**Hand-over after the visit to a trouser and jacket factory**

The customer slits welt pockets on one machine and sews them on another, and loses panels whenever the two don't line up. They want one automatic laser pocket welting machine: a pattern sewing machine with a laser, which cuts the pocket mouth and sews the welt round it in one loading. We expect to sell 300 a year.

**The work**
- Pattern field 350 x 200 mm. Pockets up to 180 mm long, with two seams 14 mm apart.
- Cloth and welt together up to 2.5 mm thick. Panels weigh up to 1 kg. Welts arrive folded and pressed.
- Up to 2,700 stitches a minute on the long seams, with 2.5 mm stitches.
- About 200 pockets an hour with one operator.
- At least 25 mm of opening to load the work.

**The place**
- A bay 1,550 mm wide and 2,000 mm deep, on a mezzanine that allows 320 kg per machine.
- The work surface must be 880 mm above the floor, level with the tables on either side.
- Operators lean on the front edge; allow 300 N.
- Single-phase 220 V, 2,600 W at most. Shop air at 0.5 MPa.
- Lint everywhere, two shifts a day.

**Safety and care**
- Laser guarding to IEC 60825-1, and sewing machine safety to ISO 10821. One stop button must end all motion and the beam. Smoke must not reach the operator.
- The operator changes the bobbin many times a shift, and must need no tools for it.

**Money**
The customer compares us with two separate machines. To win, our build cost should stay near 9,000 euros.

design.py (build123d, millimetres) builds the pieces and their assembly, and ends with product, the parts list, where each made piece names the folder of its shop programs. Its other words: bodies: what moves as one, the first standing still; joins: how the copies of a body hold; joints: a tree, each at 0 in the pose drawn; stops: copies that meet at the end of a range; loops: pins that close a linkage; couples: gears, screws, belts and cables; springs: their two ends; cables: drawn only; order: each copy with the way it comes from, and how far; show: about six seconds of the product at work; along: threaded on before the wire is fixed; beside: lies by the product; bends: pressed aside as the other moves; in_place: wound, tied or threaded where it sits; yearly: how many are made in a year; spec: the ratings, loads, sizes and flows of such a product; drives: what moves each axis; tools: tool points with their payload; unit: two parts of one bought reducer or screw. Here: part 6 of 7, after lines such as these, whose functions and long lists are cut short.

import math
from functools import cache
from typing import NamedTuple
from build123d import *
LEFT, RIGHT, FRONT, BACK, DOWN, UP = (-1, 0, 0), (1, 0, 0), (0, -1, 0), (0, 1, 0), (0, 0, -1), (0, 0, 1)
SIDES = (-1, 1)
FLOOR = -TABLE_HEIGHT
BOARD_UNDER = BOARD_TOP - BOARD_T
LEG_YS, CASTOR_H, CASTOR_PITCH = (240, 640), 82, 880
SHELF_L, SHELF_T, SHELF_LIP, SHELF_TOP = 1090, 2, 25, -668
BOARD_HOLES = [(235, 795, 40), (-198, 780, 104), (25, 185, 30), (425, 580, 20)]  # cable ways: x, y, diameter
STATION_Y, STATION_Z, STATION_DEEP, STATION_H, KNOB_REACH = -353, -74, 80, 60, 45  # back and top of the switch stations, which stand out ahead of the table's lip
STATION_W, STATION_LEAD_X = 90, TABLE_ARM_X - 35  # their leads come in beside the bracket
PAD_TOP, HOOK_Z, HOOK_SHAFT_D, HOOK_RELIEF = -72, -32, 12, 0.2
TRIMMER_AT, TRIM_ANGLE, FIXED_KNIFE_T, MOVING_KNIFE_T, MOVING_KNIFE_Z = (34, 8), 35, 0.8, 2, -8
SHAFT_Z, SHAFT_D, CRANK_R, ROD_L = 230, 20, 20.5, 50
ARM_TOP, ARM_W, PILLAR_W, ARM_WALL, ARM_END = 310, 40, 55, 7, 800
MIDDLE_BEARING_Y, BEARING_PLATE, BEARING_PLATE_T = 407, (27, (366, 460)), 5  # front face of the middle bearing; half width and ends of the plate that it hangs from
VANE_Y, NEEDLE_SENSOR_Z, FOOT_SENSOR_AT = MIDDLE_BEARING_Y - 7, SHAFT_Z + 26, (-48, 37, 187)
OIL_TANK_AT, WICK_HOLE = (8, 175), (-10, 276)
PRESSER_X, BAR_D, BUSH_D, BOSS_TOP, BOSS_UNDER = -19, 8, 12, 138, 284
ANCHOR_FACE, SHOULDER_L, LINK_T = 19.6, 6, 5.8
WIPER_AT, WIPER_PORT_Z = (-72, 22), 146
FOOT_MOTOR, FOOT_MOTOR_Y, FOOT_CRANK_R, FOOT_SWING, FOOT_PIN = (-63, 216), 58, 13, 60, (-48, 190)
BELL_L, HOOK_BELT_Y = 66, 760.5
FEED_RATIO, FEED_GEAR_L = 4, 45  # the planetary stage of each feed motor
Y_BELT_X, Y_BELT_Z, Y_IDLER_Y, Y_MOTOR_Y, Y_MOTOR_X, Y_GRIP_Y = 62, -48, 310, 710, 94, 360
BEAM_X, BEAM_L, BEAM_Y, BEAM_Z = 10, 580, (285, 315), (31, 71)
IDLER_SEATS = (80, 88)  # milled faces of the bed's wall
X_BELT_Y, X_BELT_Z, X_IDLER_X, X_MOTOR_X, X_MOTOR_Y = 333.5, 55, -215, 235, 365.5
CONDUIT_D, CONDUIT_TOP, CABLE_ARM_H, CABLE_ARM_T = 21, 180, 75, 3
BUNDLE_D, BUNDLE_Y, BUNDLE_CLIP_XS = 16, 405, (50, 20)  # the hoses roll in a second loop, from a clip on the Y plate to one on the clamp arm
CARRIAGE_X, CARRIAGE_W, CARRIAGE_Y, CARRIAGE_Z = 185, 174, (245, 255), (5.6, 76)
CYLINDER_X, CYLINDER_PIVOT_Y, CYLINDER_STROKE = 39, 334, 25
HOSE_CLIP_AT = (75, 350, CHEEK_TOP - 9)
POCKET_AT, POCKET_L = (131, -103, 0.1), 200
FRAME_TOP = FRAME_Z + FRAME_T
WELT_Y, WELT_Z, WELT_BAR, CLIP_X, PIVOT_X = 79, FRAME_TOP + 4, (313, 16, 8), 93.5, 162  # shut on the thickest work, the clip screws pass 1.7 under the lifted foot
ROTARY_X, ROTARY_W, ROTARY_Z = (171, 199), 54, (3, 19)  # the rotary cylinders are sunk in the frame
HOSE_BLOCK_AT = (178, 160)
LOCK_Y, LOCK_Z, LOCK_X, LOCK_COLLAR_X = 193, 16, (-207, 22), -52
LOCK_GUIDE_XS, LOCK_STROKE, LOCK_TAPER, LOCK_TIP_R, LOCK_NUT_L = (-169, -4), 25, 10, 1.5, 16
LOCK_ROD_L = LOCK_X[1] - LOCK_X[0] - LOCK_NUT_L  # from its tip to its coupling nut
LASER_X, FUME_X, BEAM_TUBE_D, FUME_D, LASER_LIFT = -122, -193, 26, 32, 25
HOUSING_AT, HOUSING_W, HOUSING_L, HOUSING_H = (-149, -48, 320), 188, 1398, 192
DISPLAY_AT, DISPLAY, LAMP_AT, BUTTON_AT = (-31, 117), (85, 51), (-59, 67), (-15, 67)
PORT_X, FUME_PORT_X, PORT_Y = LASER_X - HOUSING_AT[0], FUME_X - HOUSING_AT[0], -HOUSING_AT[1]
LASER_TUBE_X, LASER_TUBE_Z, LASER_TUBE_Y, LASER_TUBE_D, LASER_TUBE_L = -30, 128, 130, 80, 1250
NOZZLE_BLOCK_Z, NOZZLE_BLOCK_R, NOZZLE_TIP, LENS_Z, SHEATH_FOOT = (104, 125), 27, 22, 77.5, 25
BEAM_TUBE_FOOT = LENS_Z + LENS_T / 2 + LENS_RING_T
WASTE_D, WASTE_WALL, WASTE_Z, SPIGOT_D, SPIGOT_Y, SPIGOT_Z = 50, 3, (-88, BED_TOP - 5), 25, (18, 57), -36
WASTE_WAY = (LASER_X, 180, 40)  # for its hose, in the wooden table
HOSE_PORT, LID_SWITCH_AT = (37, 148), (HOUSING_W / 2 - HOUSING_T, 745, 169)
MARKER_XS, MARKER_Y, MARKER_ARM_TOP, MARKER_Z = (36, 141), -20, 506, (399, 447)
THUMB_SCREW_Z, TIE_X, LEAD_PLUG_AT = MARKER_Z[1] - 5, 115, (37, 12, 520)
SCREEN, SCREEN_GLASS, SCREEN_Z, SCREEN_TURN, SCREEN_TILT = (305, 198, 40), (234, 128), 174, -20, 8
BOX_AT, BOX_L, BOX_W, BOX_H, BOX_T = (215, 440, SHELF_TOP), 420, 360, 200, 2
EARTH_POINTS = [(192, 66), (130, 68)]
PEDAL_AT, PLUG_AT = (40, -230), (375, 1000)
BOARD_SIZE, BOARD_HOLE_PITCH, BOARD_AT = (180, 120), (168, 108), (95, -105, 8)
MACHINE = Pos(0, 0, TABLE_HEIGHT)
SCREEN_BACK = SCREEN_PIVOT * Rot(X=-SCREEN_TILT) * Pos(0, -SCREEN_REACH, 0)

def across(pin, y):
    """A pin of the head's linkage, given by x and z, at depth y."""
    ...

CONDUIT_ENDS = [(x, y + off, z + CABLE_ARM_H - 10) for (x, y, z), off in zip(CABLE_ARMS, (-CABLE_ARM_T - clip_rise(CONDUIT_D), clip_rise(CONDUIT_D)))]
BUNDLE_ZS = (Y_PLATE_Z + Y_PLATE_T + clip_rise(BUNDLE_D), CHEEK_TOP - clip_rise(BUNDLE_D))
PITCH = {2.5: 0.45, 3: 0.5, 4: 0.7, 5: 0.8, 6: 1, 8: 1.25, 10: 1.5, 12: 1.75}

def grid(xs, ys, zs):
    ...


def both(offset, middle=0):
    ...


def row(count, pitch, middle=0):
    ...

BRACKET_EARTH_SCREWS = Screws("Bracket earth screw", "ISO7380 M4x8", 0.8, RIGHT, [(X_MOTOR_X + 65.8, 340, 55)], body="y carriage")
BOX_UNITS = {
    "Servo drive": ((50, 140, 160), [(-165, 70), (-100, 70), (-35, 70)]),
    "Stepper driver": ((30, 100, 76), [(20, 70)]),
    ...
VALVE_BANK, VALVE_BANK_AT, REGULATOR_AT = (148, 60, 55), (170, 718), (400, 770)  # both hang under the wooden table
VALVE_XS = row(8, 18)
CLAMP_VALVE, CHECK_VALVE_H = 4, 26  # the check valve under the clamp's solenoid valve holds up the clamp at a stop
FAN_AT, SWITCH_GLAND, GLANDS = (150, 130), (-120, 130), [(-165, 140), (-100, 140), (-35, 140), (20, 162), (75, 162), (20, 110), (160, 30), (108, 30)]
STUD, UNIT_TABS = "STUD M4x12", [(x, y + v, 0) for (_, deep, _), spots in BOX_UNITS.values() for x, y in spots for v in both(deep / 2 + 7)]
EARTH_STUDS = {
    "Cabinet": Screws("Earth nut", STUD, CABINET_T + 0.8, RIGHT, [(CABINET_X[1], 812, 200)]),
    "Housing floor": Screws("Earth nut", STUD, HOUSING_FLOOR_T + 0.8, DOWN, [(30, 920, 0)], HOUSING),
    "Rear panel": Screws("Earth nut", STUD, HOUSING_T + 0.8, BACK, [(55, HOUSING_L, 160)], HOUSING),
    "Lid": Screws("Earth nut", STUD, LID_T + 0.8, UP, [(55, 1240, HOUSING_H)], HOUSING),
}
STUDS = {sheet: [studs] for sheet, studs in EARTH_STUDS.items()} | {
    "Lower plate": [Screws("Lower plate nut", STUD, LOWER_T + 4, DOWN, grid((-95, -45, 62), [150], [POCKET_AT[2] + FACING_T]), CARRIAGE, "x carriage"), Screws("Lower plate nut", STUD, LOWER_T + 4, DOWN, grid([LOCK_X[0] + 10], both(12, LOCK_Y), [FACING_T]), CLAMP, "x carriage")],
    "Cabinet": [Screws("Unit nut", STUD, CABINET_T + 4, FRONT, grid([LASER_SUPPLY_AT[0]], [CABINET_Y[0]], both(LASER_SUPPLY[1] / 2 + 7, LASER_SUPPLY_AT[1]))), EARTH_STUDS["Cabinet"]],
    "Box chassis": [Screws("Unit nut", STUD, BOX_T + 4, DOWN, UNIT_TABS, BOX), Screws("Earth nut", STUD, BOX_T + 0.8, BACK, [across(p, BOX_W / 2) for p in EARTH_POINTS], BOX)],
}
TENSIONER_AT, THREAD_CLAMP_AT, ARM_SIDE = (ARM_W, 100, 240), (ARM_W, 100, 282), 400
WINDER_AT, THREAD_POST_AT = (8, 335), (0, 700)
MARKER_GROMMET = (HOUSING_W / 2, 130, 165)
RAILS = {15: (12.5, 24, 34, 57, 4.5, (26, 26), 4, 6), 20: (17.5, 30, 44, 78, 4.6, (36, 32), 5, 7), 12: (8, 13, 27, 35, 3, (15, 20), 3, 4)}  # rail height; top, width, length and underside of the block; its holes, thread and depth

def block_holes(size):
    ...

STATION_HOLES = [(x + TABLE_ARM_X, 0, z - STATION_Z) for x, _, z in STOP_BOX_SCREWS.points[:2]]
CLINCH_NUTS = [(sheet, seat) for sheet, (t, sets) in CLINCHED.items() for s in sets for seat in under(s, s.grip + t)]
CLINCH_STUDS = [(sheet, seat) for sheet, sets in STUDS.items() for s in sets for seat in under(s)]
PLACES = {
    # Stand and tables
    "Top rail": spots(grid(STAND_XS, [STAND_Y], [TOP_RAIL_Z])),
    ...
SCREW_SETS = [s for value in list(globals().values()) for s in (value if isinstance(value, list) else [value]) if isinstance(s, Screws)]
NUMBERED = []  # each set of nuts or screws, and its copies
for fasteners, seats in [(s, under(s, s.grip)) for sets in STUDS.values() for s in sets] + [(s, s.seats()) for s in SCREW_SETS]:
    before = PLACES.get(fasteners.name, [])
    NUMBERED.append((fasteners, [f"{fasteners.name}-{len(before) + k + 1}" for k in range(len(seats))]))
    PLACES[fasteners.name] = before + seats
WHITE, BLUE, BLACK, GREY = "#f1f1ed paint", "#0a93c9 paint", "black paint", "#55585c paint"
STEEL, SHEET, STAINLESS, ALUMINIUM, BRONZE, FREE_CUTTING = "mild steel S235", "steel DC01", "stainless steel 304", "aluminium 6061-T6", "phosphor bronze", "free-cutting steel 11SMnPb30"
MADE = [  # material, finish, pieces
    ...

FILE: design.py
    (SHEET, WHITE, ["Shelf", "Feed cover", "Top cover", "Motor cover", "Left side", "Right side", "Front panel", "Rear panel", "Lid", "Cabinet", "Cabinet door", "Screen bracket", "Box hood", "Hook cover"]),
    (SHEET, "zinc steel", ["Box chassis"]),  # unpainted, so that every unit on it is earthed
    (SHEET, GREY, ["Belt guard", "Belt floor"]),
    (SHEET, BLUE, ["Spool arm"]),
    (STEEL, BLUE, ["Guide bar"]),
    (ALUMINIUM, WHITE, ["Pole"]),
    ("plywood", "#f0efe9 paint", ["Table board"]),
    ("PVC", "#0a9fd4 plastic", ["Long band", "Short band"]),
    (STAINLESS, "stainless steel", ["Work table", "Lower plate", "Clamp frame", "Bag plate", "Welt bar", "Welt clip", "Welt blade", "Fume tube", "Wiper jet", "Needle plate", "Thread wire"]),
    ("stainless steel 303", "stainless steel", ["Lock rod", "Thread bar", "Welt drive pin"]),
    ("cast iron", WHITE, ["Bed", "Arm"]),
    ("aluminium A356", WHITE, ["Face cover"]),
    (ALUMINIUM, "aluminium", ["Table arm", "Cross bar", "Arm spacer", "Post", "Bed pad", "Bearing block", "Bearing hanger", "Motor bell", "Y plate", "Y grip block", "Beam", "X motor bracket", "Carriage plate", "Cheek", "X grip block", "Hanger", "Nozzle block", "Wiper block", "Mirror block", "Mirror plate", "Pole socket", "Foot crank"]),
    (ALUMINIUM, "#15181d anodised aluminium", ["Collar", "Beam tube", "Nozzle", "Marker holder", "Beam stop"]),
    ("aluminium 7075-T6", "aluminium", ["Needle rod", "Take-up lever", "Guide bracket"]),
    (STEEL, "zinc steel", ["Cutting plate", "Waste pipe", "Waste spigot", "Pressure plate", "Idler plate", "Lever", "Mirror shelf", "Keeper", "Home flag", "Station bracket"]),
    (STEEL, GREY, ["Bed cover", "Base plate", "Slider", "Arm cover", "Cable arm"]),
    (STEEL, "blackened steel", ["Lift plate"]),
    ("steel C45", "blackened steel", ["Crank", "Presser foot", "Moving knife"]),
    ("steel C45", "steel", ["Main shaft", "Hook shaft", "Handwheel shaft", "Cylinder pin", "Hook finger", "Needle guide"]),
    ("case-hardening steel 16MnCr5", "steel", ["Crank pin", "Needle clamp", "Needle bar", "Presser bar"]),
    (FREE_CUTTING, "nickel", ["Presser adjuster", "Thread post", "Spool pin"]),
    (BRONZE, "bronze", ["Bar bush", "Handwheel bush", "Take-up link", "Foot link", "Lug", "Pivot block", "Lock guide"]),
    ("spring steel", "blackened steel", ["Presser spring", "Fixed knife"]),
    ("acetal (POM)", "#2c3240 plastic", ["Handwheel", "Saddle", "Saddle cap"]),
    ("PA12", "#4a4a4e plastic", ["Fume elbow"]),
    ("PP", "#4a4a4e plastic", ["Dish"]),
    ("phenolic laminate", "#dcb684 plastic", ["Facing"]),
    ("acrylic", "clear", ["Sheath"]),
    ("rubber NBR", "black rubber", ["Blade pad"]),
    ("foam", "black rubber", ["Grip strip"]),
    ("FR4", "green plastic", ["Motion board"]),
]


def thread(d, start, end, male=False, pitch=None):
    return {"male": male, "d": d, "pitch": pitch or PITCH[d], "from": list(start), "to": list(end)}


def tapped_in(points, way, d, depth):
    return [thread(d, p, Vector(p) + Vector(way) * depth) for p in points]


def bought(name, grams=None, finish=None, threads=None, **more):
    return {k: v for k, v in dict(bought=name, grams=grams, finish=finish, threads=threads, **more).items() if v}


def runner(size, grams):
    return bought(f"linear guide size {size}", grams, "steel", tapped_in(block_holes(size), DOWN, *RAILS[size][6:]))


def pulley(teeth, screw, z, radii, grams):
    return bought(f"timing pulley HTD 5M, {teeth} teeth, 15 wide", grams, "aluminium", [thread(screw, (radii[1], 0, z), (radii[0], 0, z))])


def stud(d, length, pitch=None):
    return [thread(d, (0, 0, 0), (0, 0, -length), True, pitch)]


MAIN_SERVO, FEED_SERVO = "AC servo motor 220 V 750 W 2.4 N m 3000 rpm with encoder, flange 80", f"AC servo motor 220 V 600 W 1.9 N m 3000 rpm with encoder and planetary gearbox {FEED_RATIO}:1, flange 60"
STEPPER, TRIMMER, HOOK, IDLER = "closed-loop stepper motor NEMA 17, 24 V 2 A 0.6 N m", "double-acting rotary air cylinder, bore 16, 0.7 N m, set to 35 degrees, with reed switch", "large oil-free rotary hook with basket", "toothed idler HTD 5M, 20 teeth, on sealed ball bearings"
CLAMP_CYLINDER, LIFT_CYLINDER = "round air cylinder ISO 6432 20 x 25 with rod end, throttles and reed switch", "compact guided air cylinder 12 x 25 with reed switch"
ROTARY, PEN, MITRES = "flat twin-piston rotary air cylinder, 0.5 N m, 90 degrees, with hollow shaft and reed switch", "pen air cylinder 10 x 25 with feet and reed switch", "mitre gear module 1.5, 28 teeth, hardened, run in grease"
JOCKEY, INSERT_BEARING, MAIN_SWITCH = "smooth idler 28 x 20 on sealed ball bearings, M8 stud", "sealed insert ball bearing SB204, 20 x 47 x 14", "enclosed two-pole main switch 250 V 20 A, lockable"
DISPLAY_UNIT, TOUCH_PANEL, STOP = "laser current display 5 V with setting knob", "touch panel 10 inch 24 V 8 W", "emergency stop station with two break contacts and a key switch"
BOUGHT = {
    **{screws.name: bought(screws.size, finish="zinc steel") for screws in SCREW_SETS},
    **{name: bought(size) for name, size in {
        "Castor nut": "ISO4032 M12", "Table arm nut": "ISO7040 M8", "Idler nut": "ISO7040 M8", "Marker nut": "ISO7040 M6", "Tilt nut": "ISO7040 M6", "Top cover nut": "ISO7040 M6", "Spool nut": "ISO7040 M5",
        "Adjuster nut": "ISO4035 M14x1", "Clinch nut": "CLINCH M4", "Clinch stud": STUD, **{s.name: "ISO10511 M4" for sets in STUDS.values() for s in sets},
        "Bed washer": "ISO7089 M8", "Table arm washer": "ISO7089 M8", "Post washer": "ISO7089 M6", "Pin clip": "DIN6799 6", "Standoff": "STANDOFF M3x8", "Mirror ring": "ORING 26x2.5", "Lens ring": "ORING 16x2",
        "Arm dowel": "ISO2338 8x30", "Guide pin": "ISO2338 6x80", "Lever pivot": "ISO2338 8x40", "Lever nose pin": "ISO2338 8x22", "Welt pin": "ISO2338 5x24", "Handwheel pin": "ISO2338 4x30", "Knife nut": "ISO4032 M3",
        "Hook bearing outer": "BEARING 6001", "Hook bearing inner": "BEARING 6001"}.items()},
    "Main bearing outer": bought("BEARING 6004"), "Main bearing inner": bought("BEARING 6004"),
    "Diamond pin": bought("diamond locating pin DIN 6321 C 8 x 16, hardened, with an n6 shank", 6, "steel"),
    "End cap": bought("tube insert 60 x 40", 14, "black plastic", material="HDPE"),
    "Guard spacer": bought("spacer 4.3 x 8 x 5", 1.4, "zinc steel"), "Hose clip": bought("cable clip 11", 2, "black plastic", material="PA6"), "Earth lug": bought("ring terminal M4", 0.35, "nickel", material="copper"),
    "Castor": bought("levelling castor 250 kg with M12 stem", 750, "#d8d8d0 paint", [thread(12, (0, 0, CASTOR_H + 56), (0, 0, CASTOR_H), male=True)]),
    "Rail stop": bought("rubber buffer 16 x 8, bore 5.5", 2, "black rubber", material="rubber NBR"),
    "Conduit clip": bought("cable clip 21", 4, "black plastic", material="PA6"), "Bundle clip": bought("cable clip 16", 3, "black plastic", material="PA6"),
    "Cable tie": bought("cable tie 4 wide", 0.5, "#f0eff2 plastic", material="PA6"), "Lead plug": bought("moulded sleeve of a marker lead's joint", 2, "black plastic", material="PVC"),
    "Cover knob": bought("mushroom knob 22, M4", 6, "black plastic", tapped_in([(0, 0, 0)], UP, 4, 9)), "Thumb screw": bought("knurled thumb screw M4 x 6", 3, "black plastic", stud(4, 6)),
    "Coupling nut": bought("coupling nut M4 x 16", 4, "zinc steel", tapped_in([(0, 0, 0)], UP, 4, LOCK_NUT_L)),
    "Lock collar": bought("set collar 5 x 13 x 10", 8, "blackened steel", tapped_in([(6.5, 0, 0)], LEFT, 3, 4)),
    "Thin nut": bought("lock nut M12 x 1", 4, "nickel", [thread(12, (0, 0, 0), (0, 0, 4), pitch=1)]),
    "Oil tank": bought("wick oiler 30 ml, neck M12 x 1", 35, "aluminium", [thread(12, (0, 0, 12), (0, 0, 0), True, 1)]),
    "Middle bearing outer": bought(INSERT_BEARING, 75, "steel"), "Middle bearing inner": bought(INSERT_BEARING, 60, "steel", tapped_in([(14.5, 0, 0)], LEFT, 5, 4.5)),
    "Needle sensor": bought("inductive proximity sensor 24 V, M12 x 1, range 4 mm", 30, "nickel", [thread(12, (0, 0, 0), (0, 0, 70), True, 1)]),
    "Foot sensor": bought("inductive proximity sensor 24 V, 4 mm round, range 1.5 mm", 2, "stainless steel"),
    "Jockey": bought(JOCKEY, 45, "aluminium"), "Jockey stud": bought(JOCKEY, 68, "zinc steel", [thread(8, (0, 0, ARM_END - HOOK_BELT_Y + 18), (0, 0, ARM_END - HOOK_BELT_Y), male=True)]),
    "Hook": bought(HOOK, 70, "chrome", [thread(4, (8.5, 0, 23), (4, 0, 23))]), "Hook basket": bought(HOOK, 35, "chrome"),
    "Bobbin case": bought("large bobbin case with latch", 14, "chrome"), "Bobbin": bought("large bobbin 25.4 x 11.6", 3, "aluminium"),
    "Needle": bought("sewing needle DPx17 size 18", 0.6, "chrome"),
    "Lower pulley": pulley(20, 4, 14, (6, 11), 40), "Upper pulley": pulley(40, 6, 16, (10, 18), 150), "Feed pulley": pulley(20, 4, 14, (9.3, 13), 38),
    "Hook belt": bought("timing belt HTD 680-5M-15", 40, "black rubber", material="rubber CR"),
    "Y belt": bought("heavy-duty timing belt HTD 900-5M-15 with steel cords", 52, "black rubber", material="rubber CR"),
    "X belt": bought("heavy-duty timing belt HTD 1000-5M-15 with steel cords", 58, "black rubber", material="rubber CR"),
    "Y idler": bought(IDLER, 45, "aluminium"), "X idler": bought(IDLER, 45, "aluminium"),
    "Y idler stud": bought(IDLER, 35, "zinc steel", [thread(8, (0, 0, IDLER_SEATS[0] - Y_BELT_X + 21), (0, 0, IDLER_SEATS[0] - Y_BELT_X), male=True)]),
    "X idler stud": bought(IDLER, 22, "zinc steel", [thread(8, (0, 0, X_BELT_Y - BEAM_Y[1] - 1), (0, 0, X_BELT_Y - BEAM_Y[1] - 8), male=True)]),
    "Trimmer cylinder": bought(TRIMMER, 170, "aluminium"), "Trimmer shaft": bought(TRIMMER, 9, "steel", tapped_in([(0, 0, MOVING_KNIFE_Z - PAD_TOP - 58.2)], DOWN, 4, 10)),
    "Mitre gear": bought(MITRES, 95, "blackened steel", [thread(5, (16, 0, 29), (10, 0, 29))]),
    "Side mitre gear": bought(MITRES, 85, "blackened steel", [thread(4, (10, 0, 27.5), (5, 0, 27.5))]),
    "Coupling": bought("bellows coupling 40 x 53 with keyed clamp hubs, 20 to 19", 130, "aluminium"), "Key": bought("parallel key DIN 6885 A 6 x 6 x 20", 5, "steel", material="steel C45"),
    "Main motor": bought(MAIN_SERVO, 2700, BLACK), "Main motor shaft": bought(MAIN_SERVO, 170, "steel"),

    "Y motor": bought(FEED_SERVO, 1900, BLACK), "Y motor shaft": bought(FEED_SERVO, 85, "steel"),
    "X motor": bought(FEED_SERVO, 1900, BLACK), "X motor shaft": bought(FEED_SERVO, 85, "steel"), "Feed rotor": bought(FEED_SERVO, 440, "steel"),
    "Foot motor": bought(STEPPER, 540, BLACK, tapped_in(grid(both(15.5), both(15.5), [0]), DOWN, 3, 6)), "Foot motor shaft": bought(STEPPER, 7, "steel"),
    "Needle bearing": bought("drawn-cup needle bearing HK0808", 3, "steel"), "Wrist bearing": bought("drawn-cup needle bearing HK0608", 2, "steel"),
    "Pivot screw": bought("low-head shoulder screw 6 x 6, M5", 4, "blackened steel", [thread(5, (0, 0, -SHOULDER_L), (0, 0, -SHOULDER_L - 7), male=True)]),
    "Plug": bought("rubber blanking plug 9", 0.8, "black rubber", material="rubber NBR"),
    "Thread guide": bought("thread guide eye, M4 stem", 1.5, "chrome", [thread(4, (0, 0, 2), (0, 0, -6), male=True)]), "Needle bar guide": bought("thread guide clip for an 8 mm needle bar", 0.7, "chrome"),
    "Tensioner": bought("thread tension assembly with release solenoid 24 V 6 W, M6 stud", 45, "chrome", stud(6, 7)),
    "Thread clamp": bought("electric thread clamp 24 V 6 W, M6 stud", 30, "chrome", stud(6, 7)),
    "Winder": bought("bobbin winder 24 V 5 W, M6 stud", 110, "#77797c plastic", stud(6, 10)),
    "Lamp": bought("gooseneck LED lamp 24 V 3 W", 140, "#f0eff2 plastic"), **{name: bought("neodymium magnet 25 x 4", 15, "nickel", material="neodymium") for name in ("Lamp magnet", "Cover magnet")},
    "Y rail": bought("linear guide size 15", 425, "steel"), "Y block": runner(15, 150),
    "X rail": bought("linear guide size 20", 1280, "steel"), "X block": runner(20, 300),
    "Guide rail": bought("linear guide size 12", 49, "steel", tapped_in(grid(row(3, 25), [0], [0]), UP, 4, 8)), "Guide block": runner(12, 34),
    "Home sensor": bought("inductive proximity sensor 24 V, flat 8 x 8, range 2.5 mm", 3, "black plastic"),
    "Lever bush": bought("wrapped plain bush 8 x 10 x 10", 2, "bronze"),
    "Clamp cylinder": bought(CLAMP_CYLINDER, 150, "aluminium"), "Clamp piston": bought(CLAMP_CYLINDER, 90, "chrome"),
    "Rotary cylinder": bought(ROTARY, 85, "aluminium"), "Rotary shaft": bought(ROTARY, 9, "steel"),
    "Lock cylinder": bought(PEN, 33, "aluminium"), "Lock piston": bought(PEN, 7, "chrome", [thread(4, (0, 0, -8), (0, 0, 4), male=True)]),
    "Lift cylinder": bought(LIFT_CYLINDER, 260, "aluminium"), "Lift piston": bought(LIFT_CYLINDER, 140, "chrome", tapped_in(grid(both(12), [0], [0]), UP, 4, 8)),
    "Air fitting": bought("push-in fitting M5 for 4 mm hose", 4, "nickel", stud(5, 4)),
    "Laser supply": bought("CO2 laser power supply 220 V for a 100 W tube", 2800, "aluminium"),
    "Laser tube": bought("sealed CO2 laser tube 100 W, 80 x 1250, water cooled", 3400, "clear", material="glass"),
    "Tube band": bought("silicone band 80 x 15", 10, "#b8452e rubber", material="silicone"),
    "Mirror": bought("molybdenum laser mirror 25 x 3", 15, "chrome"), "Lens": bought("zinc selenide lens 20 mm, focal length 76.2", 3, "#e0a52a plastic", material="glass"),
    "Display": bought(DISPLAY_UNIT, 60, "#4b545c plastic"), "Display glass": bought(DISPLAY_UNIT, 4, "#0b1418 plastic"),
    "Laser lamp": bought("panel lamp 22 mm, red, 24 V", 18, "#d0102a plastic", stud(22, 24, 1)), "Test button": bought("metal push button 22 mm", 32, "stainless steel", stud(22, 24, 1)),
    "Panel nut": bought("panel nut M22 x 1", 5, "nickel", [thread(22, (0, 0, 0), (0, 0, 4), pitch=1)]), "Gland nut": bought("lock nut M32 x 1.5", 5, "black plastic", [thread(32, (0, 0, 0), (0, 0, 6), pitch=1.5)]),
    "Switch box": bought(MAIN_SWITCH, 220, "#c9cbc8 plastic", tapped_in(STATION_HOLES, FRONT, 4, 10)), "Main switch": bought(MAIN_SWITCH, 20, "#d0102a plastic"),
    "Grommet": bought("rubber grommet 20", 3, "black rubber", material="rubber EPDM"), "Cabinet grommet": bought("rubber grommet 96", 10, "black rubber", material="rubber EPDM"),
    "Riser trim": bought("rubber edge trim for 5 mm sheet", 13, "black rubber", material="rubber EPDM"), "Anode boot": bought("silicone insulating boot 44, 5 thick", 45, "#b8452e rubber", material="silicone"),
    "Lid switch": bought("safety plunger switch 24 V, positive opening", 35, "black plastic", tapped_in(grid([0], both(9), [0]), LEFT, 4, 10)),
    "Marker": bought("cross-line laser marker 14 x 64, 5 V 5 mW", 30, BLACK),
    "Marker swivel": bought("swivel stem M6 with wing screw", 40, BLACK, [*stud(6, 8), thread(6, (0, 0, MARKER_ARM_TOP - MARKER_Z[1] + 8), (0, 0, MARKER_ARM_TOP - MARKER_Z[1] - 4), male=True)]),
    "Touch panel": bought(TOUCH_PANEL, 1100, "#f2f1f0 plastic", tapped_in(grid([0], [0], both(37.5)), FRONT, 4, 9)), "Touch glass": bought(TOUCH_PANEL, 90, "#2b3a4a plastic"),
    "Servo drive": bought("AC servo drive 220 V 750 W, 5 A, 15 A peak", 1100, "#33363a plastic"),
    "Stepper driver": bought("closed-loop stepper driver 24 V 3 A", 260, BLACK),
    "Power supply": bought("power supply 220 V to 24 V 10 A, fused", 850, "aluminium"),
    "Mains filter": bought("mains filter 250 V 16 A with fuse", 380, "nickel"),
    "Contactor": bought("contactor 25 A with 24 V coil", 380, "#c9cbc8 plastic"),
    "Safety relay": bought("safety relay 24 V, two channels, three 6 A contacts", 200, "#e8c21a plastic"),
    "Water cooler": bought("water cooler 220 V 120 W, 5 litres, with pump and flow switch", 11000, "#e4e4e0 paint", tapped_in(grid(both(100), both(110), [0]), UP, 4, 13)),
    "Fume filter": bought("fume filter 220 V 200 W with fan and carbon cartridge", 10500, "#d5d7d8 paint", tapped_in(grid(both(100), both(110), [0]), UP, 4, 13)),
    "Fan": bought("fan 80 x 25, 24 V 2 W", 80, "black plastic", tapped_in(grid(both(35.75), both(35.75), [0]), UP, 4, 25)),
    "Gland": bought("multi-hole cable gland M32", 25, "black plastic", stud(32, 9, 1.5)),
    "Valve bank": bought("manifold with eight 5/2 solenoid valves 24 V 0.4 W, a piloted check valve with hand release on the fifth, and a terminal strip", 820, "aluminium"),
    "Regulator": bought("filter regulator G1/4, 0.5 MPa, with gauge, pressure switch and dump valve 24 V 2 W", 620, "#cfd2d4 paint"),
    "Stop box": bought(STOP, 220, "#e8c21a plastic", tapped_in(STATION_HOLES, FRONT, 4, 10)), "Stop button": bought(STOP, 20, "#d0102a plastic"), "Key switch": bought(STOP, 25, "nickel"),
    "Hose block": bought("push-in multi-connector, 6 x 4 mm", 14, "#b9bcc0 plastic"), "Mains plug": bought("mains plug 250 V 16 A with earth", 45, "black plastic"),
    "Pedal": bought("twin foot switch 24 V", 1300, "black plastic"),
}
pieces = {name: {"folder": name.lower().replace(" ", "_").replace("-", "_"), "material": material, "finish": finish} for material, finish, names in MADE for name in names} | BOUGHT
for name, planned in {
    "Presser adjuster": [thread(14, (0, 0, 0), (0, 0, 42), True, 1)],
    "Arm": [thread(14, (PRESSER_X, 0, ARM_TOP), (PRESSER_X, 0, BOSS_UNDER), pitch=1)],
    "Beam tube": [thread(22, (0, 0, 0), (0, 0, 8), True, 1)],
    "Nozzle": [thread(22, (0, 0, BEAM_TUBE_FOOT - NOZZLE_TIP + 11), (0, 0, BEAM_TUBE_FOOT - NOZZLE_TIP + 1.5), pitch=1)],
    "Lock rod": [thread(4, (0, 0, LOCK_ROD_L + 8), (0, 0, LOCK_ROD_L), True)],
    "Bearing plate": [thread(12, (0, VANE_Y, ARM_TOP + BEARING_PLATE_T), (0, VANE_Y, ARM_TOP), pitch=1)],
    "Spool pin": [thread(5, (0, 0, -10), (0, 0, -1.8), True)],
    "Thread post": [thread(6, (0, 0, -10), (0, 0, -2.2), True)],
}.items():
    pieces[name]["threads"] = planned
pieces["Fixed knife"]["flexible"] = True


def every(*names):
    """The copies of these pieces; a name with its number stands for itself."""
    return [copy for name in names for copy in ([f"{name}-{k + 1}" for k in range(len(PLACES[name]))] if name in PLACES else [name])]


def put(names, way=UP, travel=80, **more):
    return {"put": every(*names.split(", ")), "from": list(way), "travel": travel, **more}


def of_set(wanted):
    return next(", ".join(names) for fasteners, names in NUMBERED if fasteners is wanted)


def drive(*sets):
    """Steps that drive these screws home, each along its axis."""
    return [put(of_set(s), [round(v, 4) for v in s.seats()[0].z_axis.direction], s.length + 10) for s in sets]


def numbered(name, *numbers):
    return ", ".join(f"{name}-{k}" for k in numbers)


def group(name, *steps):
    return {"group": name, "steps": list(steps)}


def laid(name):
    return {"put": every(name), "in_place": "threaded"}


def clinched():
    """Each self-clinching nut and stud, its sheet, and the side that it is pressed in from."""
    return [(f"{name}-{k}", sheet, tuple(round(side * v) for v in seat.z_axis.direction))
            for name, fasteners, side in (("Clinch nut", CLINCH_NUTS, 1), ("Clinch stud", CLINCH_STUDS, -1)) for k, (sheet, seat) in enumerate(fasteners, 1)]


def with_inserts(name):
    """The steps that lay a sheet down, and press its nuts and studs in."""
    ways = {}
    for copy, sheet, way in clinched():
        if sheet == name:
            ways.setdefault(way, []).append(copy)
    return [put(name), *[put(", ".join(inserts), way, 14) for way, inserts in ways.items()]]


def earthed(sheet):
    """The steps that fasten the earth lug of a sheet."""
    studs = EARTH_STUDS[sheet]
    return [put(name, -Vector(studs.way), 20) for name in (f"Earth lug-{4 + list(EARTH_STUDS).index(sheet)}", of_set(studs))]


def pairs(join, *couples):
    """Joins each copy of the first piece to its like-numbered copy of the second, or all to the only one."""
    out = []
    for first, second in couples:
        a, b = every(*first.split(", ")), every(*second.split(", "))
        out += [[copy, b[k * len(b) // len(a)], join] for k, copy in enumerate(a)]
    return out


def point(unit, *local):
    return list((unit * Pos(*local)).position)


def hinge(name, on, where, axis, span=None, moves=None, **more):
    return {"name": name, "type": "hinge", "on": on, "moves": moves or name, "at": where, "axis": list(axis), **({"range": span} if span else {}), **more}


def slide(name, on, where, axis, span=None, moves=None, **more):
    return hinge(name, on, where, axis, span, moves, **more) | {"type": "slide"}


BODIES = {
    "frame": [],
    "y carriage": ["Y block", "Y plate", "Y grip block", "Pressure plate-1", "Beam", "X rail", "Rail stop-5", "Rail stop-6", "X motor bracket", "X motor", "Idler plate", "X idler stud", "X belt", "Home sensor-2", "Belt guard", "Guard spacer", "Belt floor", "Earth lug-3",
                   "Home flag-1", "Cable arm-1", "Conduit clip-1", "Bundle clip-1"],
    "y pulley": ["Y motor shaft", "Feed pulley-1"], "y idler": ["Y idler"], "y rotor": ["Feed rotor-1"],
    "x pulley": ["X motor shaft", "Feed pulley-2"], "x idler": ["X idler"], "x rotor": ["Feed rotor-2"],
    "x carriage": ["X block", "Carriage plate", "Cheek", "Arm cover", "X grip block", "Pressure plate-2", "Base plate", "Lift plate", "Guide block", "Lever bush", "Cylinder pin-2", "Pin clip-3", "Pin clip-4", "Lower plate", "Facing", "Keeper",
                   "Hose clip", "Bundle clip-2", "Home flag-2", *[copy for copy, sheet, _ in clinched() if sheet == "Lower plate"]],
    "lever": ["Lever", "Lever pivot", "Lever nose pin", "Cylinder pin-1", "Pin clip-1", "Pin clip-2"],
    "left cylinder": ["Clamp cylinder-1"], "left piston": ["Clamp piston-1"], "right cylinder": ["Clamp cylinder-2"], "right piston": ["Clamp piston-2"],
    "clamp": ["Slider", "Lug", "Guide rail", "Hanger", "Clamp frame", "Bag plate", "Grip strip", "Pivot block", "Lock guide", "Rotary cylinder", "Lock cylinder", "Hose block"],
    "front welt": ["Welt bar-1", "Welt blade-1", "Blade pad-1", "Welt clip-1", "Welt clip-2", "Welt pin-1", "Welt drive pin-1", "Rotary shaft-1"],
    "rear welt": ["Welt bar-2", "Welt blade-2", "Blade pad-2", "Welt clip-3", "Welt clip-4", "Welt pin-2", "Welt drive pin-2", "Rotary shaft-2"],
    "lock": ["Lock rod", "Lock collar", "Coupling nut", "Lock piston"],
    "main shaft": ["Main shaft", "Main bearing inner", "Middle bearing inner", "Crank", "Crank pin", "Upper pulley", "Mitre gear", "Key", "Coupling", "Main motor shaft"],
    "handwheel": ["Handwheel", "Handwheel pin", "Handwheel shaft", "Side mitre gear"],
    "hook shaft": ["Hook shaft", "Hook bearing inner", "Hook", "Lower pulley"], "jockey": ["Jockey"],
    "needle rod": ["Needle rod", "Needle bearing-1", "Wrist bearing"], "needle bar": ["Needle bar", "Needle clamp", "Needle", "Needle bar guide"],
    "take-up": ["Take-up lever", "Needle bearing-2", "Pivot screw-2"], "take-up link": ["Take-up link"],
    "foot crank": ["Foot crank", "Foot motor shaft", "Pivot screw-3"], "foot link": ["Foot link"],
    "presser bar": ["Presser bar", "Presser foot", "Guide bracket", "Pivot screw-4"],
    "trimmer": ["Trimmer shaft", "Moving knife"],
    "laser head": ["Lift piston", "Nozzle block", "Beam tube", "Lens", "Lens ring", "Nozzle", "Air fitting-1", "Fume tube", "Sheath"],
}
OVER_POCKET = {"x feed": -POCKET_AT[0], "y feed": -POCKET_AT[1]}
LEAN = math.radians(SCREEN_TURN)
FROM_BELOW = [[0, 0, -105], [0, -700, 0]]
STITCH, SEAM_STITCHES, SEAM_Y = 10, 16, 7


def seam(side):
    """One long seam: the feed steps while the needle is up, and stands while it is down."""
    steps = []
    for k, x in enumerate(row(SEAM_STITCHES, side * STITCH, -POCKET_AT[0]), 0 if side < 0 else SEAM_STITCHES):
        steps += [{"main shaft": 360 * k + 70, "x feed": x, "y feed": side * SEAM_Y - POCKET_AT[1]}, {"main shaft": 360 * k + 180}, {"main shaft": 360 * k + 290}]
    return [{"move": move, "seconds": 0.04, "steady": True} for move in steps]


# Rails: 220 V 12 A from the mains cord, through fuse and filter to the main switch at the table's front. Its earth goes to a stud in the box, and on from there
#   in each mains lead, to the feed, and from stud to stud through the cabinet and the floor, rear panel and lid of the laser housing.
#   The contactor, which the stop button drops through the safety relay, feeds the three servo drives (5 A, 15 A peak each) and the laser supply (4 A).
#   Cooler and fume filter take 1.5 A from the contactor's live side, and so run on after a stop.
#   24 V 10 A from the power supply: motion board, safety relay, sensors, fan, lamp, touch panel.
#   Switched 24 V 6 A from the safety relay: stepper driver, valves, solenoids, winder, and the dump valve, which vents every cylinder at a stop; only the clamp's lifting air is kept in, by its check valve.
#   5 V 1 A from the board's regulator: controller and markers. Air: 0.5 MPa from the regulator, through the dump valve, to the valve bank.
# Main, X and Y motors: a servo drive each, by a hybrid power and encoder lead; no brakes. Foot motor and its encoder: stepper driver.
#   Each of the four takes step, direction and enable from the board, and gives back a ready contact; the main drive gives its encoder's index too.
# Thread clamp, tension release, winder, eight valves, laser enable: outputs of the motion board.
# Needle, foot and home sensors, the cylinders' reed switches, pedal and pressure switch: its inputs. The feed runs only with the needle up and the trimmer home.
# Key switch, flow switch and lid switch lie in series in the interlock loop of the laser supply. The display sets and reads the supply's current by a lead of its own.
# Valves: laser lift, wiper, nozzle air, trimmer, clamp, lock, two welts; spare ports are plugged. Without current, the clamp's valve lifts.
# The lead of each reed switch is tied to its cylinder's hoses as far as the valve bank, and is drawn as one with them
# Fixed leads are tied to the stand and the tables; the ties are left off
CABLES = []
RUBBER, GREY_PVC, RED_PVC, BLUE_HOSE, PALE_HOSE = "black rubber", "#8d9094 plastic", "#c0281e plastic", "#2f7fd0 plastic", "#a9bccb plastic"
EARTH_PVC, EARTH_ENDS = "green and yellow plastic", [(x, BOX_W / 2 - BOX_T - 1.3, z - 5) for x, z in EARTH_POINTS]
LUG_X, LUG_Y, LUG_Z = Vector(BRACKET_EARTH_SCREWS.points[0]) + (0.5, 0, 0)
TERMINAL_XS, TERMINAL_Y, SOCKET_X = row(17, 9.5), BOARD_SIZE[1] / 2 - 8, BOARD_SIZE[0] / 2 - 7  # along the rear edge and both ends of the motion board
BOARD_LEFT, BOARD_RIGHT = both(SOCKET_X, BOARD_AT[0])


def lead(d, finish, *path):
    """A cable or hose through corners, each bent at 3.4 d, or at its fourth number; a body's name says what carries the corners after it."""
    corners, body = [], "frame"
    for item in path:
        if isinstance(item, str):
            body = item
        else:
            x, y, z, radius = (*item, 3.4 * d)[:4]
            corners.append((body, Vector(x, y, z) + MACHINE.position, radius))
    ways = [(b[1] - a[1]).normalized() for a, b in zip(corners, corners[1:])]
    through = [(*corners[0][:2], ways[0])]
    for (body, corner, radius), before, after in zip(corners[1:], ways, ways[1:]):
        back = max(radius * math.tan(math.radians(before.get_angle(after)) / 2), d)
        through += [(body, corner - before * back, before), (body, corner + after * back, after)]
    through.append((*corners[-1][:2], ways[-1]))
    CABLES.append({"d": d, "finish": finish, "through": [[body, list(p), list(way)] for body, p, way in through]})


def within(origin, *corners):
    """Corners that count from the origin of a unit."""
    return [tuple(Vector(origin) + Vector(corner)) for corner in corners]


def from_box(gland, seat, turn_y, *inside, rise=-340):
    """From corners in the control box, out by one of the seven seats of a gland, and up or down behind the box."""
    turn, r = math.radians(60 * seat), 8.5 if seat else 0
    x, z, behind = GLANDS[gland][0] + r * math.cos(turn), GLANDS[gland][1] + r * math.sin(turn), BOX_W / 2 + 90 + 9 * seat
    return within(BOX_AT, *inside, (x, turn_y, z), (x, behind, z), *([(x, behind, rise - SHELF_TOP)] if rise else []))


def from_board(gland, seat, terminal, **more):
    x, y = BOARD_AT[0] + TERMINAL_XS[terminal], BOARD_AT[1] + TERMINAL_Y
    return from_box(gland, seat, 25 if gland == 4 else -5, (x, y, BOARD_AT[2] + 1.6), (x, y, 60), **more)


def up_board(hole, u, v, top, low=-240):
    """Up through a hole in the wooden table, off its middle by u and v."""
    x, y, _ = BOARD_HOLES[hole]
    return (x + u, y + v, low), (x + u, y + v, top)


def up_cabinet(u, v, z, low=-240):
    """Up through the cabinet, to a height in the laser housing."""
    return up_board(1, u, v, HOUSING_AT[2] + z, low)


def valve(k, port, z):
    """Down from a port of the valve bank."""
    x, y = VALVE_BANK_AT[0] + VALVE_XS[k], both(10, VALVE_BANK_AT[1])[port]
    return (x, y, BOARD_UNDER - VALVE_BANK[2] - CHECK_VALVE_H * (k == CLAMP_VALVE)), (x, y, z)


def to_station(side, u, v, *inside):
    """From corners in the control box, out by the front gland, off its middle by u and v, and under the tables to a switch station."""
    x, y, z = Vector(BOX_AT) + (SWITCH_GLAND[0] + u, -BOX_W / 2 - 62 + v, SWITCH_GLAND[1] + v)
    low, level, end = BOARD_UNDER - 25 - v, STATION_Z - STATION_H / 2 - v, side * STATION_LEAD_X
    return *within(BOX_AT, *inside), (x, y, z), (x, y, low), (x, 90, low), (end, 90, low), (end, 20, low), (end, -60, level), (end, STATION_Y, level)


def in_conduit(u, out, low, end):
    """Up from a level behind the wooden table, through the conduit, off its middle by u and outward, and down to a level over the Y plate."""
    (x, front, _), (_, rear, _) = CONDUIT_ENDS
    top, radius = CONDUIT_TOP + out, 3.4 * CONDUIT_D + out
    return (x + u, rear + out, low), (x + u, rear + out, top, radius), "y carriage", (x + u, front - out, top, radius), (x + u, front - out, end)


def rolling(u, v, out):
    """From under the conduit through both bundle clips, off their middle by v and outward, in a loop that rolls with the X feed."""
    y, low, top = BUNDLE_Y + v, BUNDLE_ZS[0] - out, BUNDLE_ZS[1] + out
    x, radius = BUNDLE_CLIP_XS[0] - 50 - out, (top - low) / 2 - 0.5
    return (CONDUIT_ENDS[0][0] + u, y, low), (x, y, low, radius), "x carriage", (x, y, top, radius)


def hank(loops):
    """Spare lead, laid in long loops on the marker arm and drawn together by the tie."""
    top = MARKER_ARM_TOP
    return [corner for k in loops for corner in ((76 - 4 * k, 12, top + 8 + 6 * k), (TIE_X, -4, top + 4 + 4 * k), (198 - 5 * k, 20, top + 10 + 6 * k), (198 - 5 * k, -16, top + 4 + 5 * k), (TIE_X, -9, top + 4 + 4 * k), (70 - 4 * k, -26, top + 10 + 6 * k))]


# The conduit to the feed, and the motors
lead(CONDUIT_D, "black plastic", *in_conduit(0, 0, CONDUIT_ENDS[1][2] - 8, CONDUIT_ENDS[0][2] - 8))
lead(10, RUBBER, *from_box(0, 0, 140, rise=-420), (0, 960, -250), (0, 960, SHAFT_Z - 50))
lead(9, RUBBER, *from_box(1, 0, 140, rise=-420), *up_board(0, 0, 0, Y_BELT_Z), (BOARD_HOLES[0][0], Y_MOTOR_Y + 40, Y_BELT_Z))
lead(9, RUBBER, *from_box(2, 0, 140, rise=-420), *in_conduit(5.7, 0, -260, X_BELT_Z - 3), (170, 497, X_BELT_Z - 3), (X_MOTOR_X - 40, 497, X_BELT_Z - 3))
lead(6, RUBBER, *from_box(5, 0, 95, (20, 95, 86)), (-66, 880, -250), (-66, 880, 200), (-66, 300, 200), (-63, 210, 160), (-63, 124, 160), (-63, 124, FOOT_MOTOR[1] - 30))
# Mains: cord, cooler, fume filter and laser supply; then filter, switch, contactor, drives and power supply
lead(9, RUBBER, *from_box(6, 0, 130, rise=FLOOR + 15), (PLUG_AT[0], PLUG_AT[1] - 24, FLOOR + 15))
lead(6, RUBBER, *from_box(3, 4, -25, (-146, -126, 88), (-146, -126, 172), rise=-600), (-505, 746, -600), (-505, 620, -600))
lead(6, RUBBER, *from_box(3, 5, -35, (-135, -132, 88), (-135, -132, 180), rise=-620), (-120, 755, -620), (-120, 590, -620))
lead(6, RUBBER, *from_box(3, 3, 30, (-140, -81, 96), (-140, -81, 135), (-20, -35, 150)), *up_board(1, 2, -36, -75), (-196, 720, -45), (-196, 720, -21))
lead(8, GREY_PVC, *to_station(-1, -4, 5, (170, 50, 25), (170, -12, 25), (170, -60, 135), (-124, -125, 135)))
lead(8, GREY_PVC, *to_station(-1, -4, -5, (-160, -100, 88), (-160, -100, 125), (-124, -140, 125)))
lead(5, GREY_PVC, *within(BOX_AT, (-135, -100, 88), (-135, -100, 150), (50, 30, 140), (50, 105, 140), (80, 105, 128), (80, 105, 110)))
for k, (x, _) in enumerate(BOX_UNITS["Servo drive"][1]):
    lead(5, GREY_PVC, *within(BOX_AT, (-165 + 8 * k, -72, 88), (-165 + 8 * k, -72, 150 - 8 * k), (x, -28, 150), (x, 0, 150)))
    lead(4, GREY_PVC, *within(BOX_AT, (x, 0, 20), (x, -30 + 6 * k, 20), (-17 - 5 * k, -48, 25), (-17 - 5 * k, -120 + 12 * k, 35), (BOARD_LEFT, -120 + 12 * k, 35), (BOARD_LEFT, -120 + 12 * k, 9.6)))
lead(2.5, EARTH_PVC, *within(BOX_AT, (178, 112, 50), (178, 112, 61), (EARTH_POINTS[0][0], 150, 61), EARTH_ENDS[0]))
lead(2.5, EARTH_PVC, *from_box(6, 3, 148, EARTH_ENDS[1], (EARTH_POINTS[1][0], 148, 52)), *in_conduit(5, 6.5, -260, 70), (190, 440, 70), (200, 420, 88), (LUG_X, 385, 88), (LUG_X, LUG_Y, 88), (LUG_X, LUG_Y, LUG_Z + 5))
CABINET_LUG, FLOOR_LUG, PANEL_LUG, LID_LUG = [(MACHINE.inverse() * seat * Pos(0, 0, 1.3)).position for seat in PLACES["Earth lug"][3:]]
lead(2.5, EARTH_PVC, *from_box(6, 2, 156, EARTH_ENDS[1], (EARTH_POINTS[1][0], 156, 56)), *up_board(1, 26, 26, 60), CABINET_LUG - (0, 0, 60), CABINET_LUG - (0, 0, 5))
lead(2.5, EARTH_PVC, CABINET_LUG + (0, 0, 5), CABINET_LUG + (0, 0, 40), *within(HOUSING_AT, (-9, 854, -30), (-9, 854, 30)), FLOOR_LUG - (0, 25, 0), FLOOR_LUG - (0, 5, 0))
lead(2.5, EARTH_PVC, FLOOR_LUG + (0, 5, 0), FLOOR_LUG + (0, 25, 0), *within(HOUSING_AT, (66, 1000, 20), (66, 1360, 30)), PANEL_LUG - (0, 0, 50), PANEL_LUG - (0, 0, 5))
lead(2.5, EARTH_PVC, PANEL_LUG - (5, 0, 0), PANEL_LUG - (25, 0, 0), PANEL_LUG - (25, 60, 20), LID_LUG + (0, 35, 0), LID_LUG + (0, 5, 0))
# 24 V in the box: board, safety relay, stepper driver, contactor coil and fan
lead(4, RED_PVC, *within(BOX_AT, (85, 0, 20), (85, -30, 20), (BOARD_RIGHT, -40, 45), (BOARD_RIGHT, -90, 45), (BOARD_RIGHT, -90, 9.6)))
lead(4, RED_PVC, *within(BOX_AT, (65, 0, 85), (65, -90, 85), (-63, -90, 85)))
lead(4, RED_PVC, *within(BOX_AT, (-63, -70, 70), (10, -70, 70), (10, 20, 70)))
lead(4, GREY_PVC, *within(BOX_AT, (28, 20, 14), (28, -15, 14), (BOARD_LEFT, -45, 40), (BOARD_LEFT, -84, 40), (BOARD_LEFT, -84, 9.6)))
lead(4, GREY_PVC, *within(BOX_AT, (-87, -100, 50), (-127.5, -100, 50)))
lead(4, GREY_PVC, *within(BOX_AT, (-63, -134, 40), (BOARD_LEFT, -134, 40), (BOARD_LEFT, -134, 9.6)))
lead(3, RUBBER, *within(BOX_AT, (180, 160, 90), (180, 160, 70), (195, 120, 70), (195, -90, 45), (BOARD_RIGHT, -120, 45), (BOARD_RIGHT, -120, 9.6)))
# Stop button and key switch, pedal, touch panel, valves, reed switches, sensors, thread clamp, tension release, winder, lamp, pressure switch and dump valve
lead(5, "#e8c21a plastic", *to_station(1, 7, 0, (-75, -76, 120), (-75, -76, 145), (-113, -145, 130)))
lead(4, RUBBER, *from_board(4, 5, 13, rise=FLOOR + 3), (PEDAL_AT[0], 100, FLOOR + 3), (PEDAL_AT[0], -90, FLOOR + 25), (PEDAL_AT[0], PEDAL_AT[1] + 75, FLOOR + 25))
lead(6, GREY_PVC, *from_board(4, 6, 12), *up_board(3, 0, 0, 60), *[tuple((MACHINE.inverse() * SCREEN_BACK * Pos(-60, y, -45)).position) for y in (50, 0)])
for seat, terminal, y in ((1, 11, -15), (4, 14, -5)):
    lead(6, GREY_PVC, *from_board(4, seat, terminal), *within((*VALVE_BANK_AT, BOARD_UNDER - 11), (110, y, -100), (110, y, 0), (VALVE_BANK[0] / 2, y, 0)))
lead(3, RUBBER, *from_board(4, 2, 10), *in_conduit(5, -6.5, -260, 66), (190, 450, 66), (200, 428, 88), (290, 380, 91), (290, 300, 88), (244, 300, 74), (CARRIAGE_X + 35, 300, 74))
lead(3, RUBBER, *from_board(4, 3, 9, rise=-250), *up_board(2, 0, 4, -24, -250), (32, 480, -24), (18, 560, -24), (18, 560, 4), (34, 560, 4))
lead(4, RUBBER, *from_board(7, 0, 15), (60, 880, -250), (60, 880, 330), (42, 760, 330), (42, 640, 330), (0, VANE_Y + 50, 342), (0, VANE_Y, 342), (0, VANE_Y, NEEDLE_SENSOR_Z + 70))
lead(3, RUBBER, *from_board(7, 1, 16), (-59, 880, -250), (-59, 880, FOOT_SENSOR_AT[2]), *within(FOOT_SENSOR_AT, (-11, 460, 0), (0, 400, 0), (0, 27, 0)))
lead(4, GREY_PVC, *from_board(7, 2, 8), (84, 880, -250), (84, 880, 277), (66, 580, 277), (50, 500, 277), (50, 190, 277), *within(TENSIONER_AT, (6, 45, 0), (6, 13, 0)))
lead(3, GREY_PVC, *from_board(5, 1, 6), (78, 880, -250), (78, 880, 282), (66, 580, 282), (50, 500, 282), (50, THREAD_CLAMP_AT[1] + 9, 282))
lead(3, GREY_PVC, *from_board(5, 2, 5), (72, 880, -250), (72, 880, 316), (32, 760, 316), (32, 364, 316), (WINDER_AT[0] + 14, WINDER_AT[1] + 17, 316))
lead(4, "#f0eff2 plastic", *from_board(5, 3, 4), (66, 880, -250), (66, 880, 322), (37, 760, 322), (37, 140, 322), (28, 80, 322), (28, 42, 322))
lead(3, RUBBER, *from_board(3, 0, 0), (REGULATOR_AT[0], REGULATOR_AT[1] - 55, BOARD_UNDER - 65), (REGULATOR_AT[0], REGULATOR_AT[1] - 20, BOARD_UNDER - 65))
# Laser: flow switch, lid switch, control, high voltage and its return, front panel, display and markers
lead(3, RUBBER, (-440, 620, -560), (-440, 744, -560), *up_board(1, -12, -36, -75), (-210, 720, -45), (-210, 720, -21))
lead(4, GREY_PVC, *within(HOUSING_AT, (66, LID_SWITCH_AT[1], LID_SWITCH_AT[2] - 11), (66, LID_SWITCH_AT[1], 32), (-6, LID_SWITCH_AT[1], 32), (-6, LID_SWITCH_AT[1], -79)))
lead(4, GREY_PVC, *from_board(4, 0, 7), *up_board(1, 12, -36, -75), (-186, 720, -45), (-186, 720, -21))
lead(5, RED_PVC, *within(HOUSING_AT, (LASER_TUBE_X, 765, -79), (LASER_TUBE_X, 765, 62), (LASER_TUBE_X, 1368, 62), (LASER_TUBE_X, 1368, LASER_TUBE_Z - 24)))
lead(3, RUBBER, *within(HOUSING_AT, (-19, 745, -79), (-19, 745, 62), (-19, 300, 62), (LASER_TUBE_X, 142, 62), (LASER_TUBE_X, 142, LASER_TUBE_Z - 24)))
lead(4, GREY_PVC, *from_board(5, 4, 3), *up_cabinet(-15, 3, 50), *within(HOUSING_AT, (-80, 760, 50), (-80, 140, 50), (LAMP_AT[0], 70, LAMP_AT[1]), across(LAMP_AT, 24)))
lead(3, GREY_PVC, *within(HOUSING_AT, (LAMP_AT[0] + 11, 16, LAMP_AT[1]), (BUTTON_AT[0] - 11, 16, BUTTON_AT[1])))
lead(4, GREY_PVC, *within(HOUSING_AT, (-12, 762, -79), (-12, 762, 50), (-12, 140, 50), (-12, 70, 81), (0, 14, 81), (0, 14, DISPLAY_AT[1] - 21.5)))
for k, (x, coil) in enumerate(zip(MARKER_XS, (hank([0])[:-1] + [(MARKER_XS[0], MARKER_Y - 16, 520)], hank([1, 2, 3])[:-2] + [(180, -50, 492), (MARKER_XS[1], MARKER_Y - 16, 488)]))):
    y = MARKER_GROMMET[1] - 4 + 8 * k
    lead(4, RUBBER, *from_board(5, 5 + k, 2 - k), *up_cabinet(30, 2 + 8 * k, 70), *within(HOUSING_AT, (72 + 6 * k, 760, 70), (72 + 6 * k, 330, 165), (55, y, 165), (125 + 10 * k, y, 165)),
         (22, 12, 480 + 40 * k), *coil, (x, MARKER_Y - 16, MARKER_Z[0] + 61))
# Oil wicks, from the tank through the wall of the head to the bushes of the needle bar
WICK_X, WICK_Z = WICK_HOLE
for rise, end in ((1.4, [(-50, 36, 285), (-50, 9, 279), (-12, 9, 279), (-2, 7.2, 279)]), (-1.4, [(-50, 36, 282), (-54, -14, 276), (-54, -14, 141.5), (-4, -5, 141.5)])):
    lead(2.5, "#e8dfc4 fabric", (OIL_TANK_AT[0], OIL_TANK_AT[1] - 20, 280 + rise), (OIL_TANK_AT[0], 130, 280 + rise), (WICK_X, 75, WICK_Z + rise), (WICK_X, 34, WICK_Z + rise), *end)
# Cooling water and fume
lead(8, PALE_HOSE, (-470, 620, -400), (-470, 785, -400), *up_cabinet(7, 13, 45, -400), *within(HOUSING_AT, (55, 790, 45), (55, 175, 45), (55, 175, LASER_TUBE_Z), (12, 175, LASER_TUBE_Z)))
lead(8, PALE_HOSE, (-530, 620, -380), (-530, 785, -380), *up_cabinet(-5, 13, 45, -380), *within(HOUSING_AT, (55, 910, 45), (55, 1335, 45), (55, 1335, LASER_TUBE_Z), (12, 1335, LASER_TUBE_Z)))
lead(26, "#3a3d40 plastic", (-200, 590, -450), *up_cabinet(-2, -15, 27, -450), *within(HOUSING_AT, (-34, 480, 27), (-34, 280, 27), (FUME_PORT_X, 160, 27), (FUME_PORT_X, PORT_Y + 50, 27)))
lead(26, "#3a3d40 plastic", (LASER_X, SPIGOT_Y[1], SPIGOT_Z), (*WASTE_WAY[:2], SPIGOT_Z), (*WASTE_WAY[:2], -450), (LASER_X, 290, -450))
# Air: supply; laser lift, wiper and nozzle; trimmer; clamp cylinders; the wrapped bundle to the clamp, and its six hoses
lead(8, BLUE_HOSE, *within((*REGULATOR_AT, BOARD_UNDER - 65), (-60, 0, 0), (-90, 0, 0)), *within((*VALVE_BANK_AT, BOARD_UNDER - 11), (105, 15, 0), (VALVE_BANK[0] / 2, 15, 0)))
HEAD_HOSE_ENDS = [[(-107, 95, 225), (-107, 51, 225)], [(-117, 95, 180), (-117, 51, 180)], [(-107, 105, 200), (-90, 78, WIPER_PORT_Z), (WIPER_AT[0], 66, WIPER_PORT_Z), (WIPER_AT[0], 44, WIPER_PORT_Z)], [(-117, 105, 200), (-128, 72, 150), "laser head", (LASER_X, 62, 63), (LASER_X, 29, 63)]]
for k, (end, number) in enumerate(zip(HEAD_HOSE_ENDS, (0, 0, 1, 2))):
    u, v = 5 - 10 * (k % 2), 10 * (k // 2) - 5
    lead(4, RUBBER, *valve(number, k % 2, -220 - 6 * k), *up_cabinet(33 + u / 2, -17 + v / 2, 16, -220 - 6 * k),
         *within(HOUSING_AT, (HOSE_PORT[0] + u + v / 2, 740, 16), (HOSE_PORT[0] + u, HOSE_PORT[1] + v, 16)), *end)
for k, side in enumerate(SIDES):
    z, y = -40 + 5 * side, CYLINDER_PIVOT_Y - (18, 92)[k]
    left, right = both(CYLINDER_X, CARRIAGE_X)
    lead(4, RUBBER, *valve(3, k, -220 - 6 * k), *up_board(2, 2.5 * side, -2, z, -220 - 6 * k), (TRIMMER_AT[0], 90, z), (TRIMMER_AT[0], TRIMMER_AT[1] + 11, z))
    lead(4, RUBBER, *valve(4, k, -256 + 6 * k), *in_conduit(1, -7.5 * side, -256 + 6 * k, BUNDLE_ZS[0] - 2.1 * side), *rolling(1, -5.2, 2.1 * side),
         (230, BUNDLE_Y - 5.2, BUNDLE_ZS[1] + 2.1 * side), (246 + 6 * k, 375, 131), (246 + 6 * k, y, 131), (right + 5, y, 127))
    lead(4, RUBBER, "x carriage", (right, y, 131), (right, y, 150), (left, y, 150), (left, y, 131))
HOSE_X, HOSE_Y, HOSE_Z = POCKET_AT[0] + HOSE_BLOCK_AT[0], POCKET_AT[1] + HOSE_BLOCK_AT[1], POCKET_AT[2] + FRAME_TOP
CLIP_AT = Vector(HOSE_CLIP_AT) + (CARRIAGE_X, 0, 0)
# The bundle holds both hoses of the last three valves, and is drawn from one port
lead(11, PALE_HOSE, *valve(6, 1, -270), *in_conduit(-4.7, 0, -270, BUNDLE_ZS[0] + 1), *rolling(-4.7, 2.4, 0), (CLIP_AT.X, BUNDLE_Y + 2.4, BUNDLE_ZS[1]), CLIP_AT, CLIP_AT - (0, 50, 0), (282, 205, 75),
     "clamp", (HOSE_X, 125, HOSE_Z + 7), (HOSE_X, HOSE_Y + 20, HOSE_Z + 7))
for k, z in enumerate((HOSE_Z + 3.5, HOSE_Z + 9.5)):
    front, rear = both(WELT_Y, POCKET_AT[1] + ROTARY_W / 2)
    lead(4, RUBBER, "clamp", (HOSE_X, HOSE_Y - 15, z), (HOSE_X, rear, z))
    lead(4, RUBBER, "clamp", (HOSE_X + 8, HOSE_Y - 15, z), (HOSE_X + 8, 31, z), (334, 17, z), (334, -110, z), (HOSE_X, -135, z), (HOSE_X, front, z))
    lead(4, RUBBER, "clamp", (HOSE_X - 8, HOSE_Y - 15, z), (HOSE_X - 8, 22, z), (270, 22, z), *within(POCKET_AT, (104 - 34 * k, LOCK_Y - 28, LOCK_Z), (104 - 34 * k, LOCK_Y - 5.7, LOCK_Z)))

product = {
    "name": "Automatic laser pocket welting machine",
    "yearly": 300,
    "pieces": pieces,
    "bodies": {body: every(*names) + [copy for s, of_it in NUMBERED if s.body == body != "frame" for copy in of_it] for body, names in BODIES.items()},

    "joins": [
        # MAG fillet welds on the stand, the waste pipe and the post; spot welds on the welt blades
        *pairs("weld", ("Leg", "Foot rail"), ("Leg", "Top rail"), ("Cross tube-1, Cross tube-2", "Leg-1, Leg-2"), ("Cross tube-1, Cross tube-2", "Leg-3, Leg-4"), ("Cross tube-3, Cross tube-4", "Top rail-1"), ("Cross tube-3, Cross tube-4", "Top rail-2"),
               ("Cross tube-1, Cross tube-2", "Shelf"), ("Waste pipe", "Cutting plate"), ("Waste spigot", "Waste pipe"), ("Castor sleeve", "Foot rail"), ("Screen post", "Post foot"), ("Tilt boss", "Screen post"), ("Welt clip", "Welt blade")),
        *pairs("glue", ("Long band, Short band", "Table board"), ("Facing", "Lower plate"), ("Grip strip", "Bag plate"), ("Mirror", "Mirror plate"), ("Lamp magnet", "Lamp"), ("Cover magnet", "Hook cover"), ("Touch glass", "Touch panel"), ("Take-up guard, Thread wire, Foot sensor", "Arm"),
               ("Wiper jet", "Wiper block"), ("Blade pad", "Welt blade"), ("Anode boot", "Laser tube")),
        *pairs("press", ("End cap-1, End cap-3", "Foot rail"), ("End cap-5, End cap-7", "Foot rail"), ("End cap-2, End cap-4", "Top rail"), ("End cap-6, End cap-8", "Top rail"),
               ("Hook bearing outer", "Bearing block"), ("Hook bearing inner", "Hook shaft"), ("Main bearing outer", "Arm"), ("Main bearing inner", "Main shaft"), ("Crank pin", "Crank"),
               ("Middle bearing outer", "Bearing hanger"), ("Wrist bearing", "Needle rod"), ("Needle guide", "Needle plate"), ("Handwheel pin", "Handwheel shaft"), ("Handwheel pin", "Handwheel"),
               ("Needle bearing", "Needle rod, Take-up lever"), ("Bar bush, Handwheel bush, Guide pin", "Arm"), ("Arm dowel, Diamond pin", "Bed"), ("Plug", "Face cover"), ("Thread bar", "Thread post"),
               ("Lever bush", "Cheek"), ("Cylinder pin-2", "Cheek-1"), ("Cylinder pin-2", "Cheek-2"), ("Lever", "Lever pivot"), ("Lever", "Lever nose pin"), ("Lever", "Cylinder pin-1"),
               ("Pole socket", "Screen post"), ("Standoff", "Box chassis"), *[(copy, sheet) for copy, sheet, _ in clinched()]),
        *pairs("press", ("Tube band", "Laser tube")),  # the bands are stretched onto the glass
        *pairs("clamp", ("Main shaft, Main motor shaft", "Coupling"), ("Saddle cap", "Tube band"), ("Needle bar guide", "Needle bar")),
        *pairs("tie", ("Cable tie", "Marker arm")),
        *pairs("snap", ("Display", "Front panel"), ("Grommet", "Right side"), ("Cabinet grommet", "Cabinet"), ("Riser trim", "Cabinet")),
        *pairs("snap", ("Bobbin case", "Hook basket")),  # the case's sliding latch enters a groove in the basket's pin; neither is drawn
        *pairs("magnet", ("Lamp magnet", "Arm"), ("Cover magnet", "Bed")),
        *pairs("rests", ("Dish", "Spool arm")),
    ],
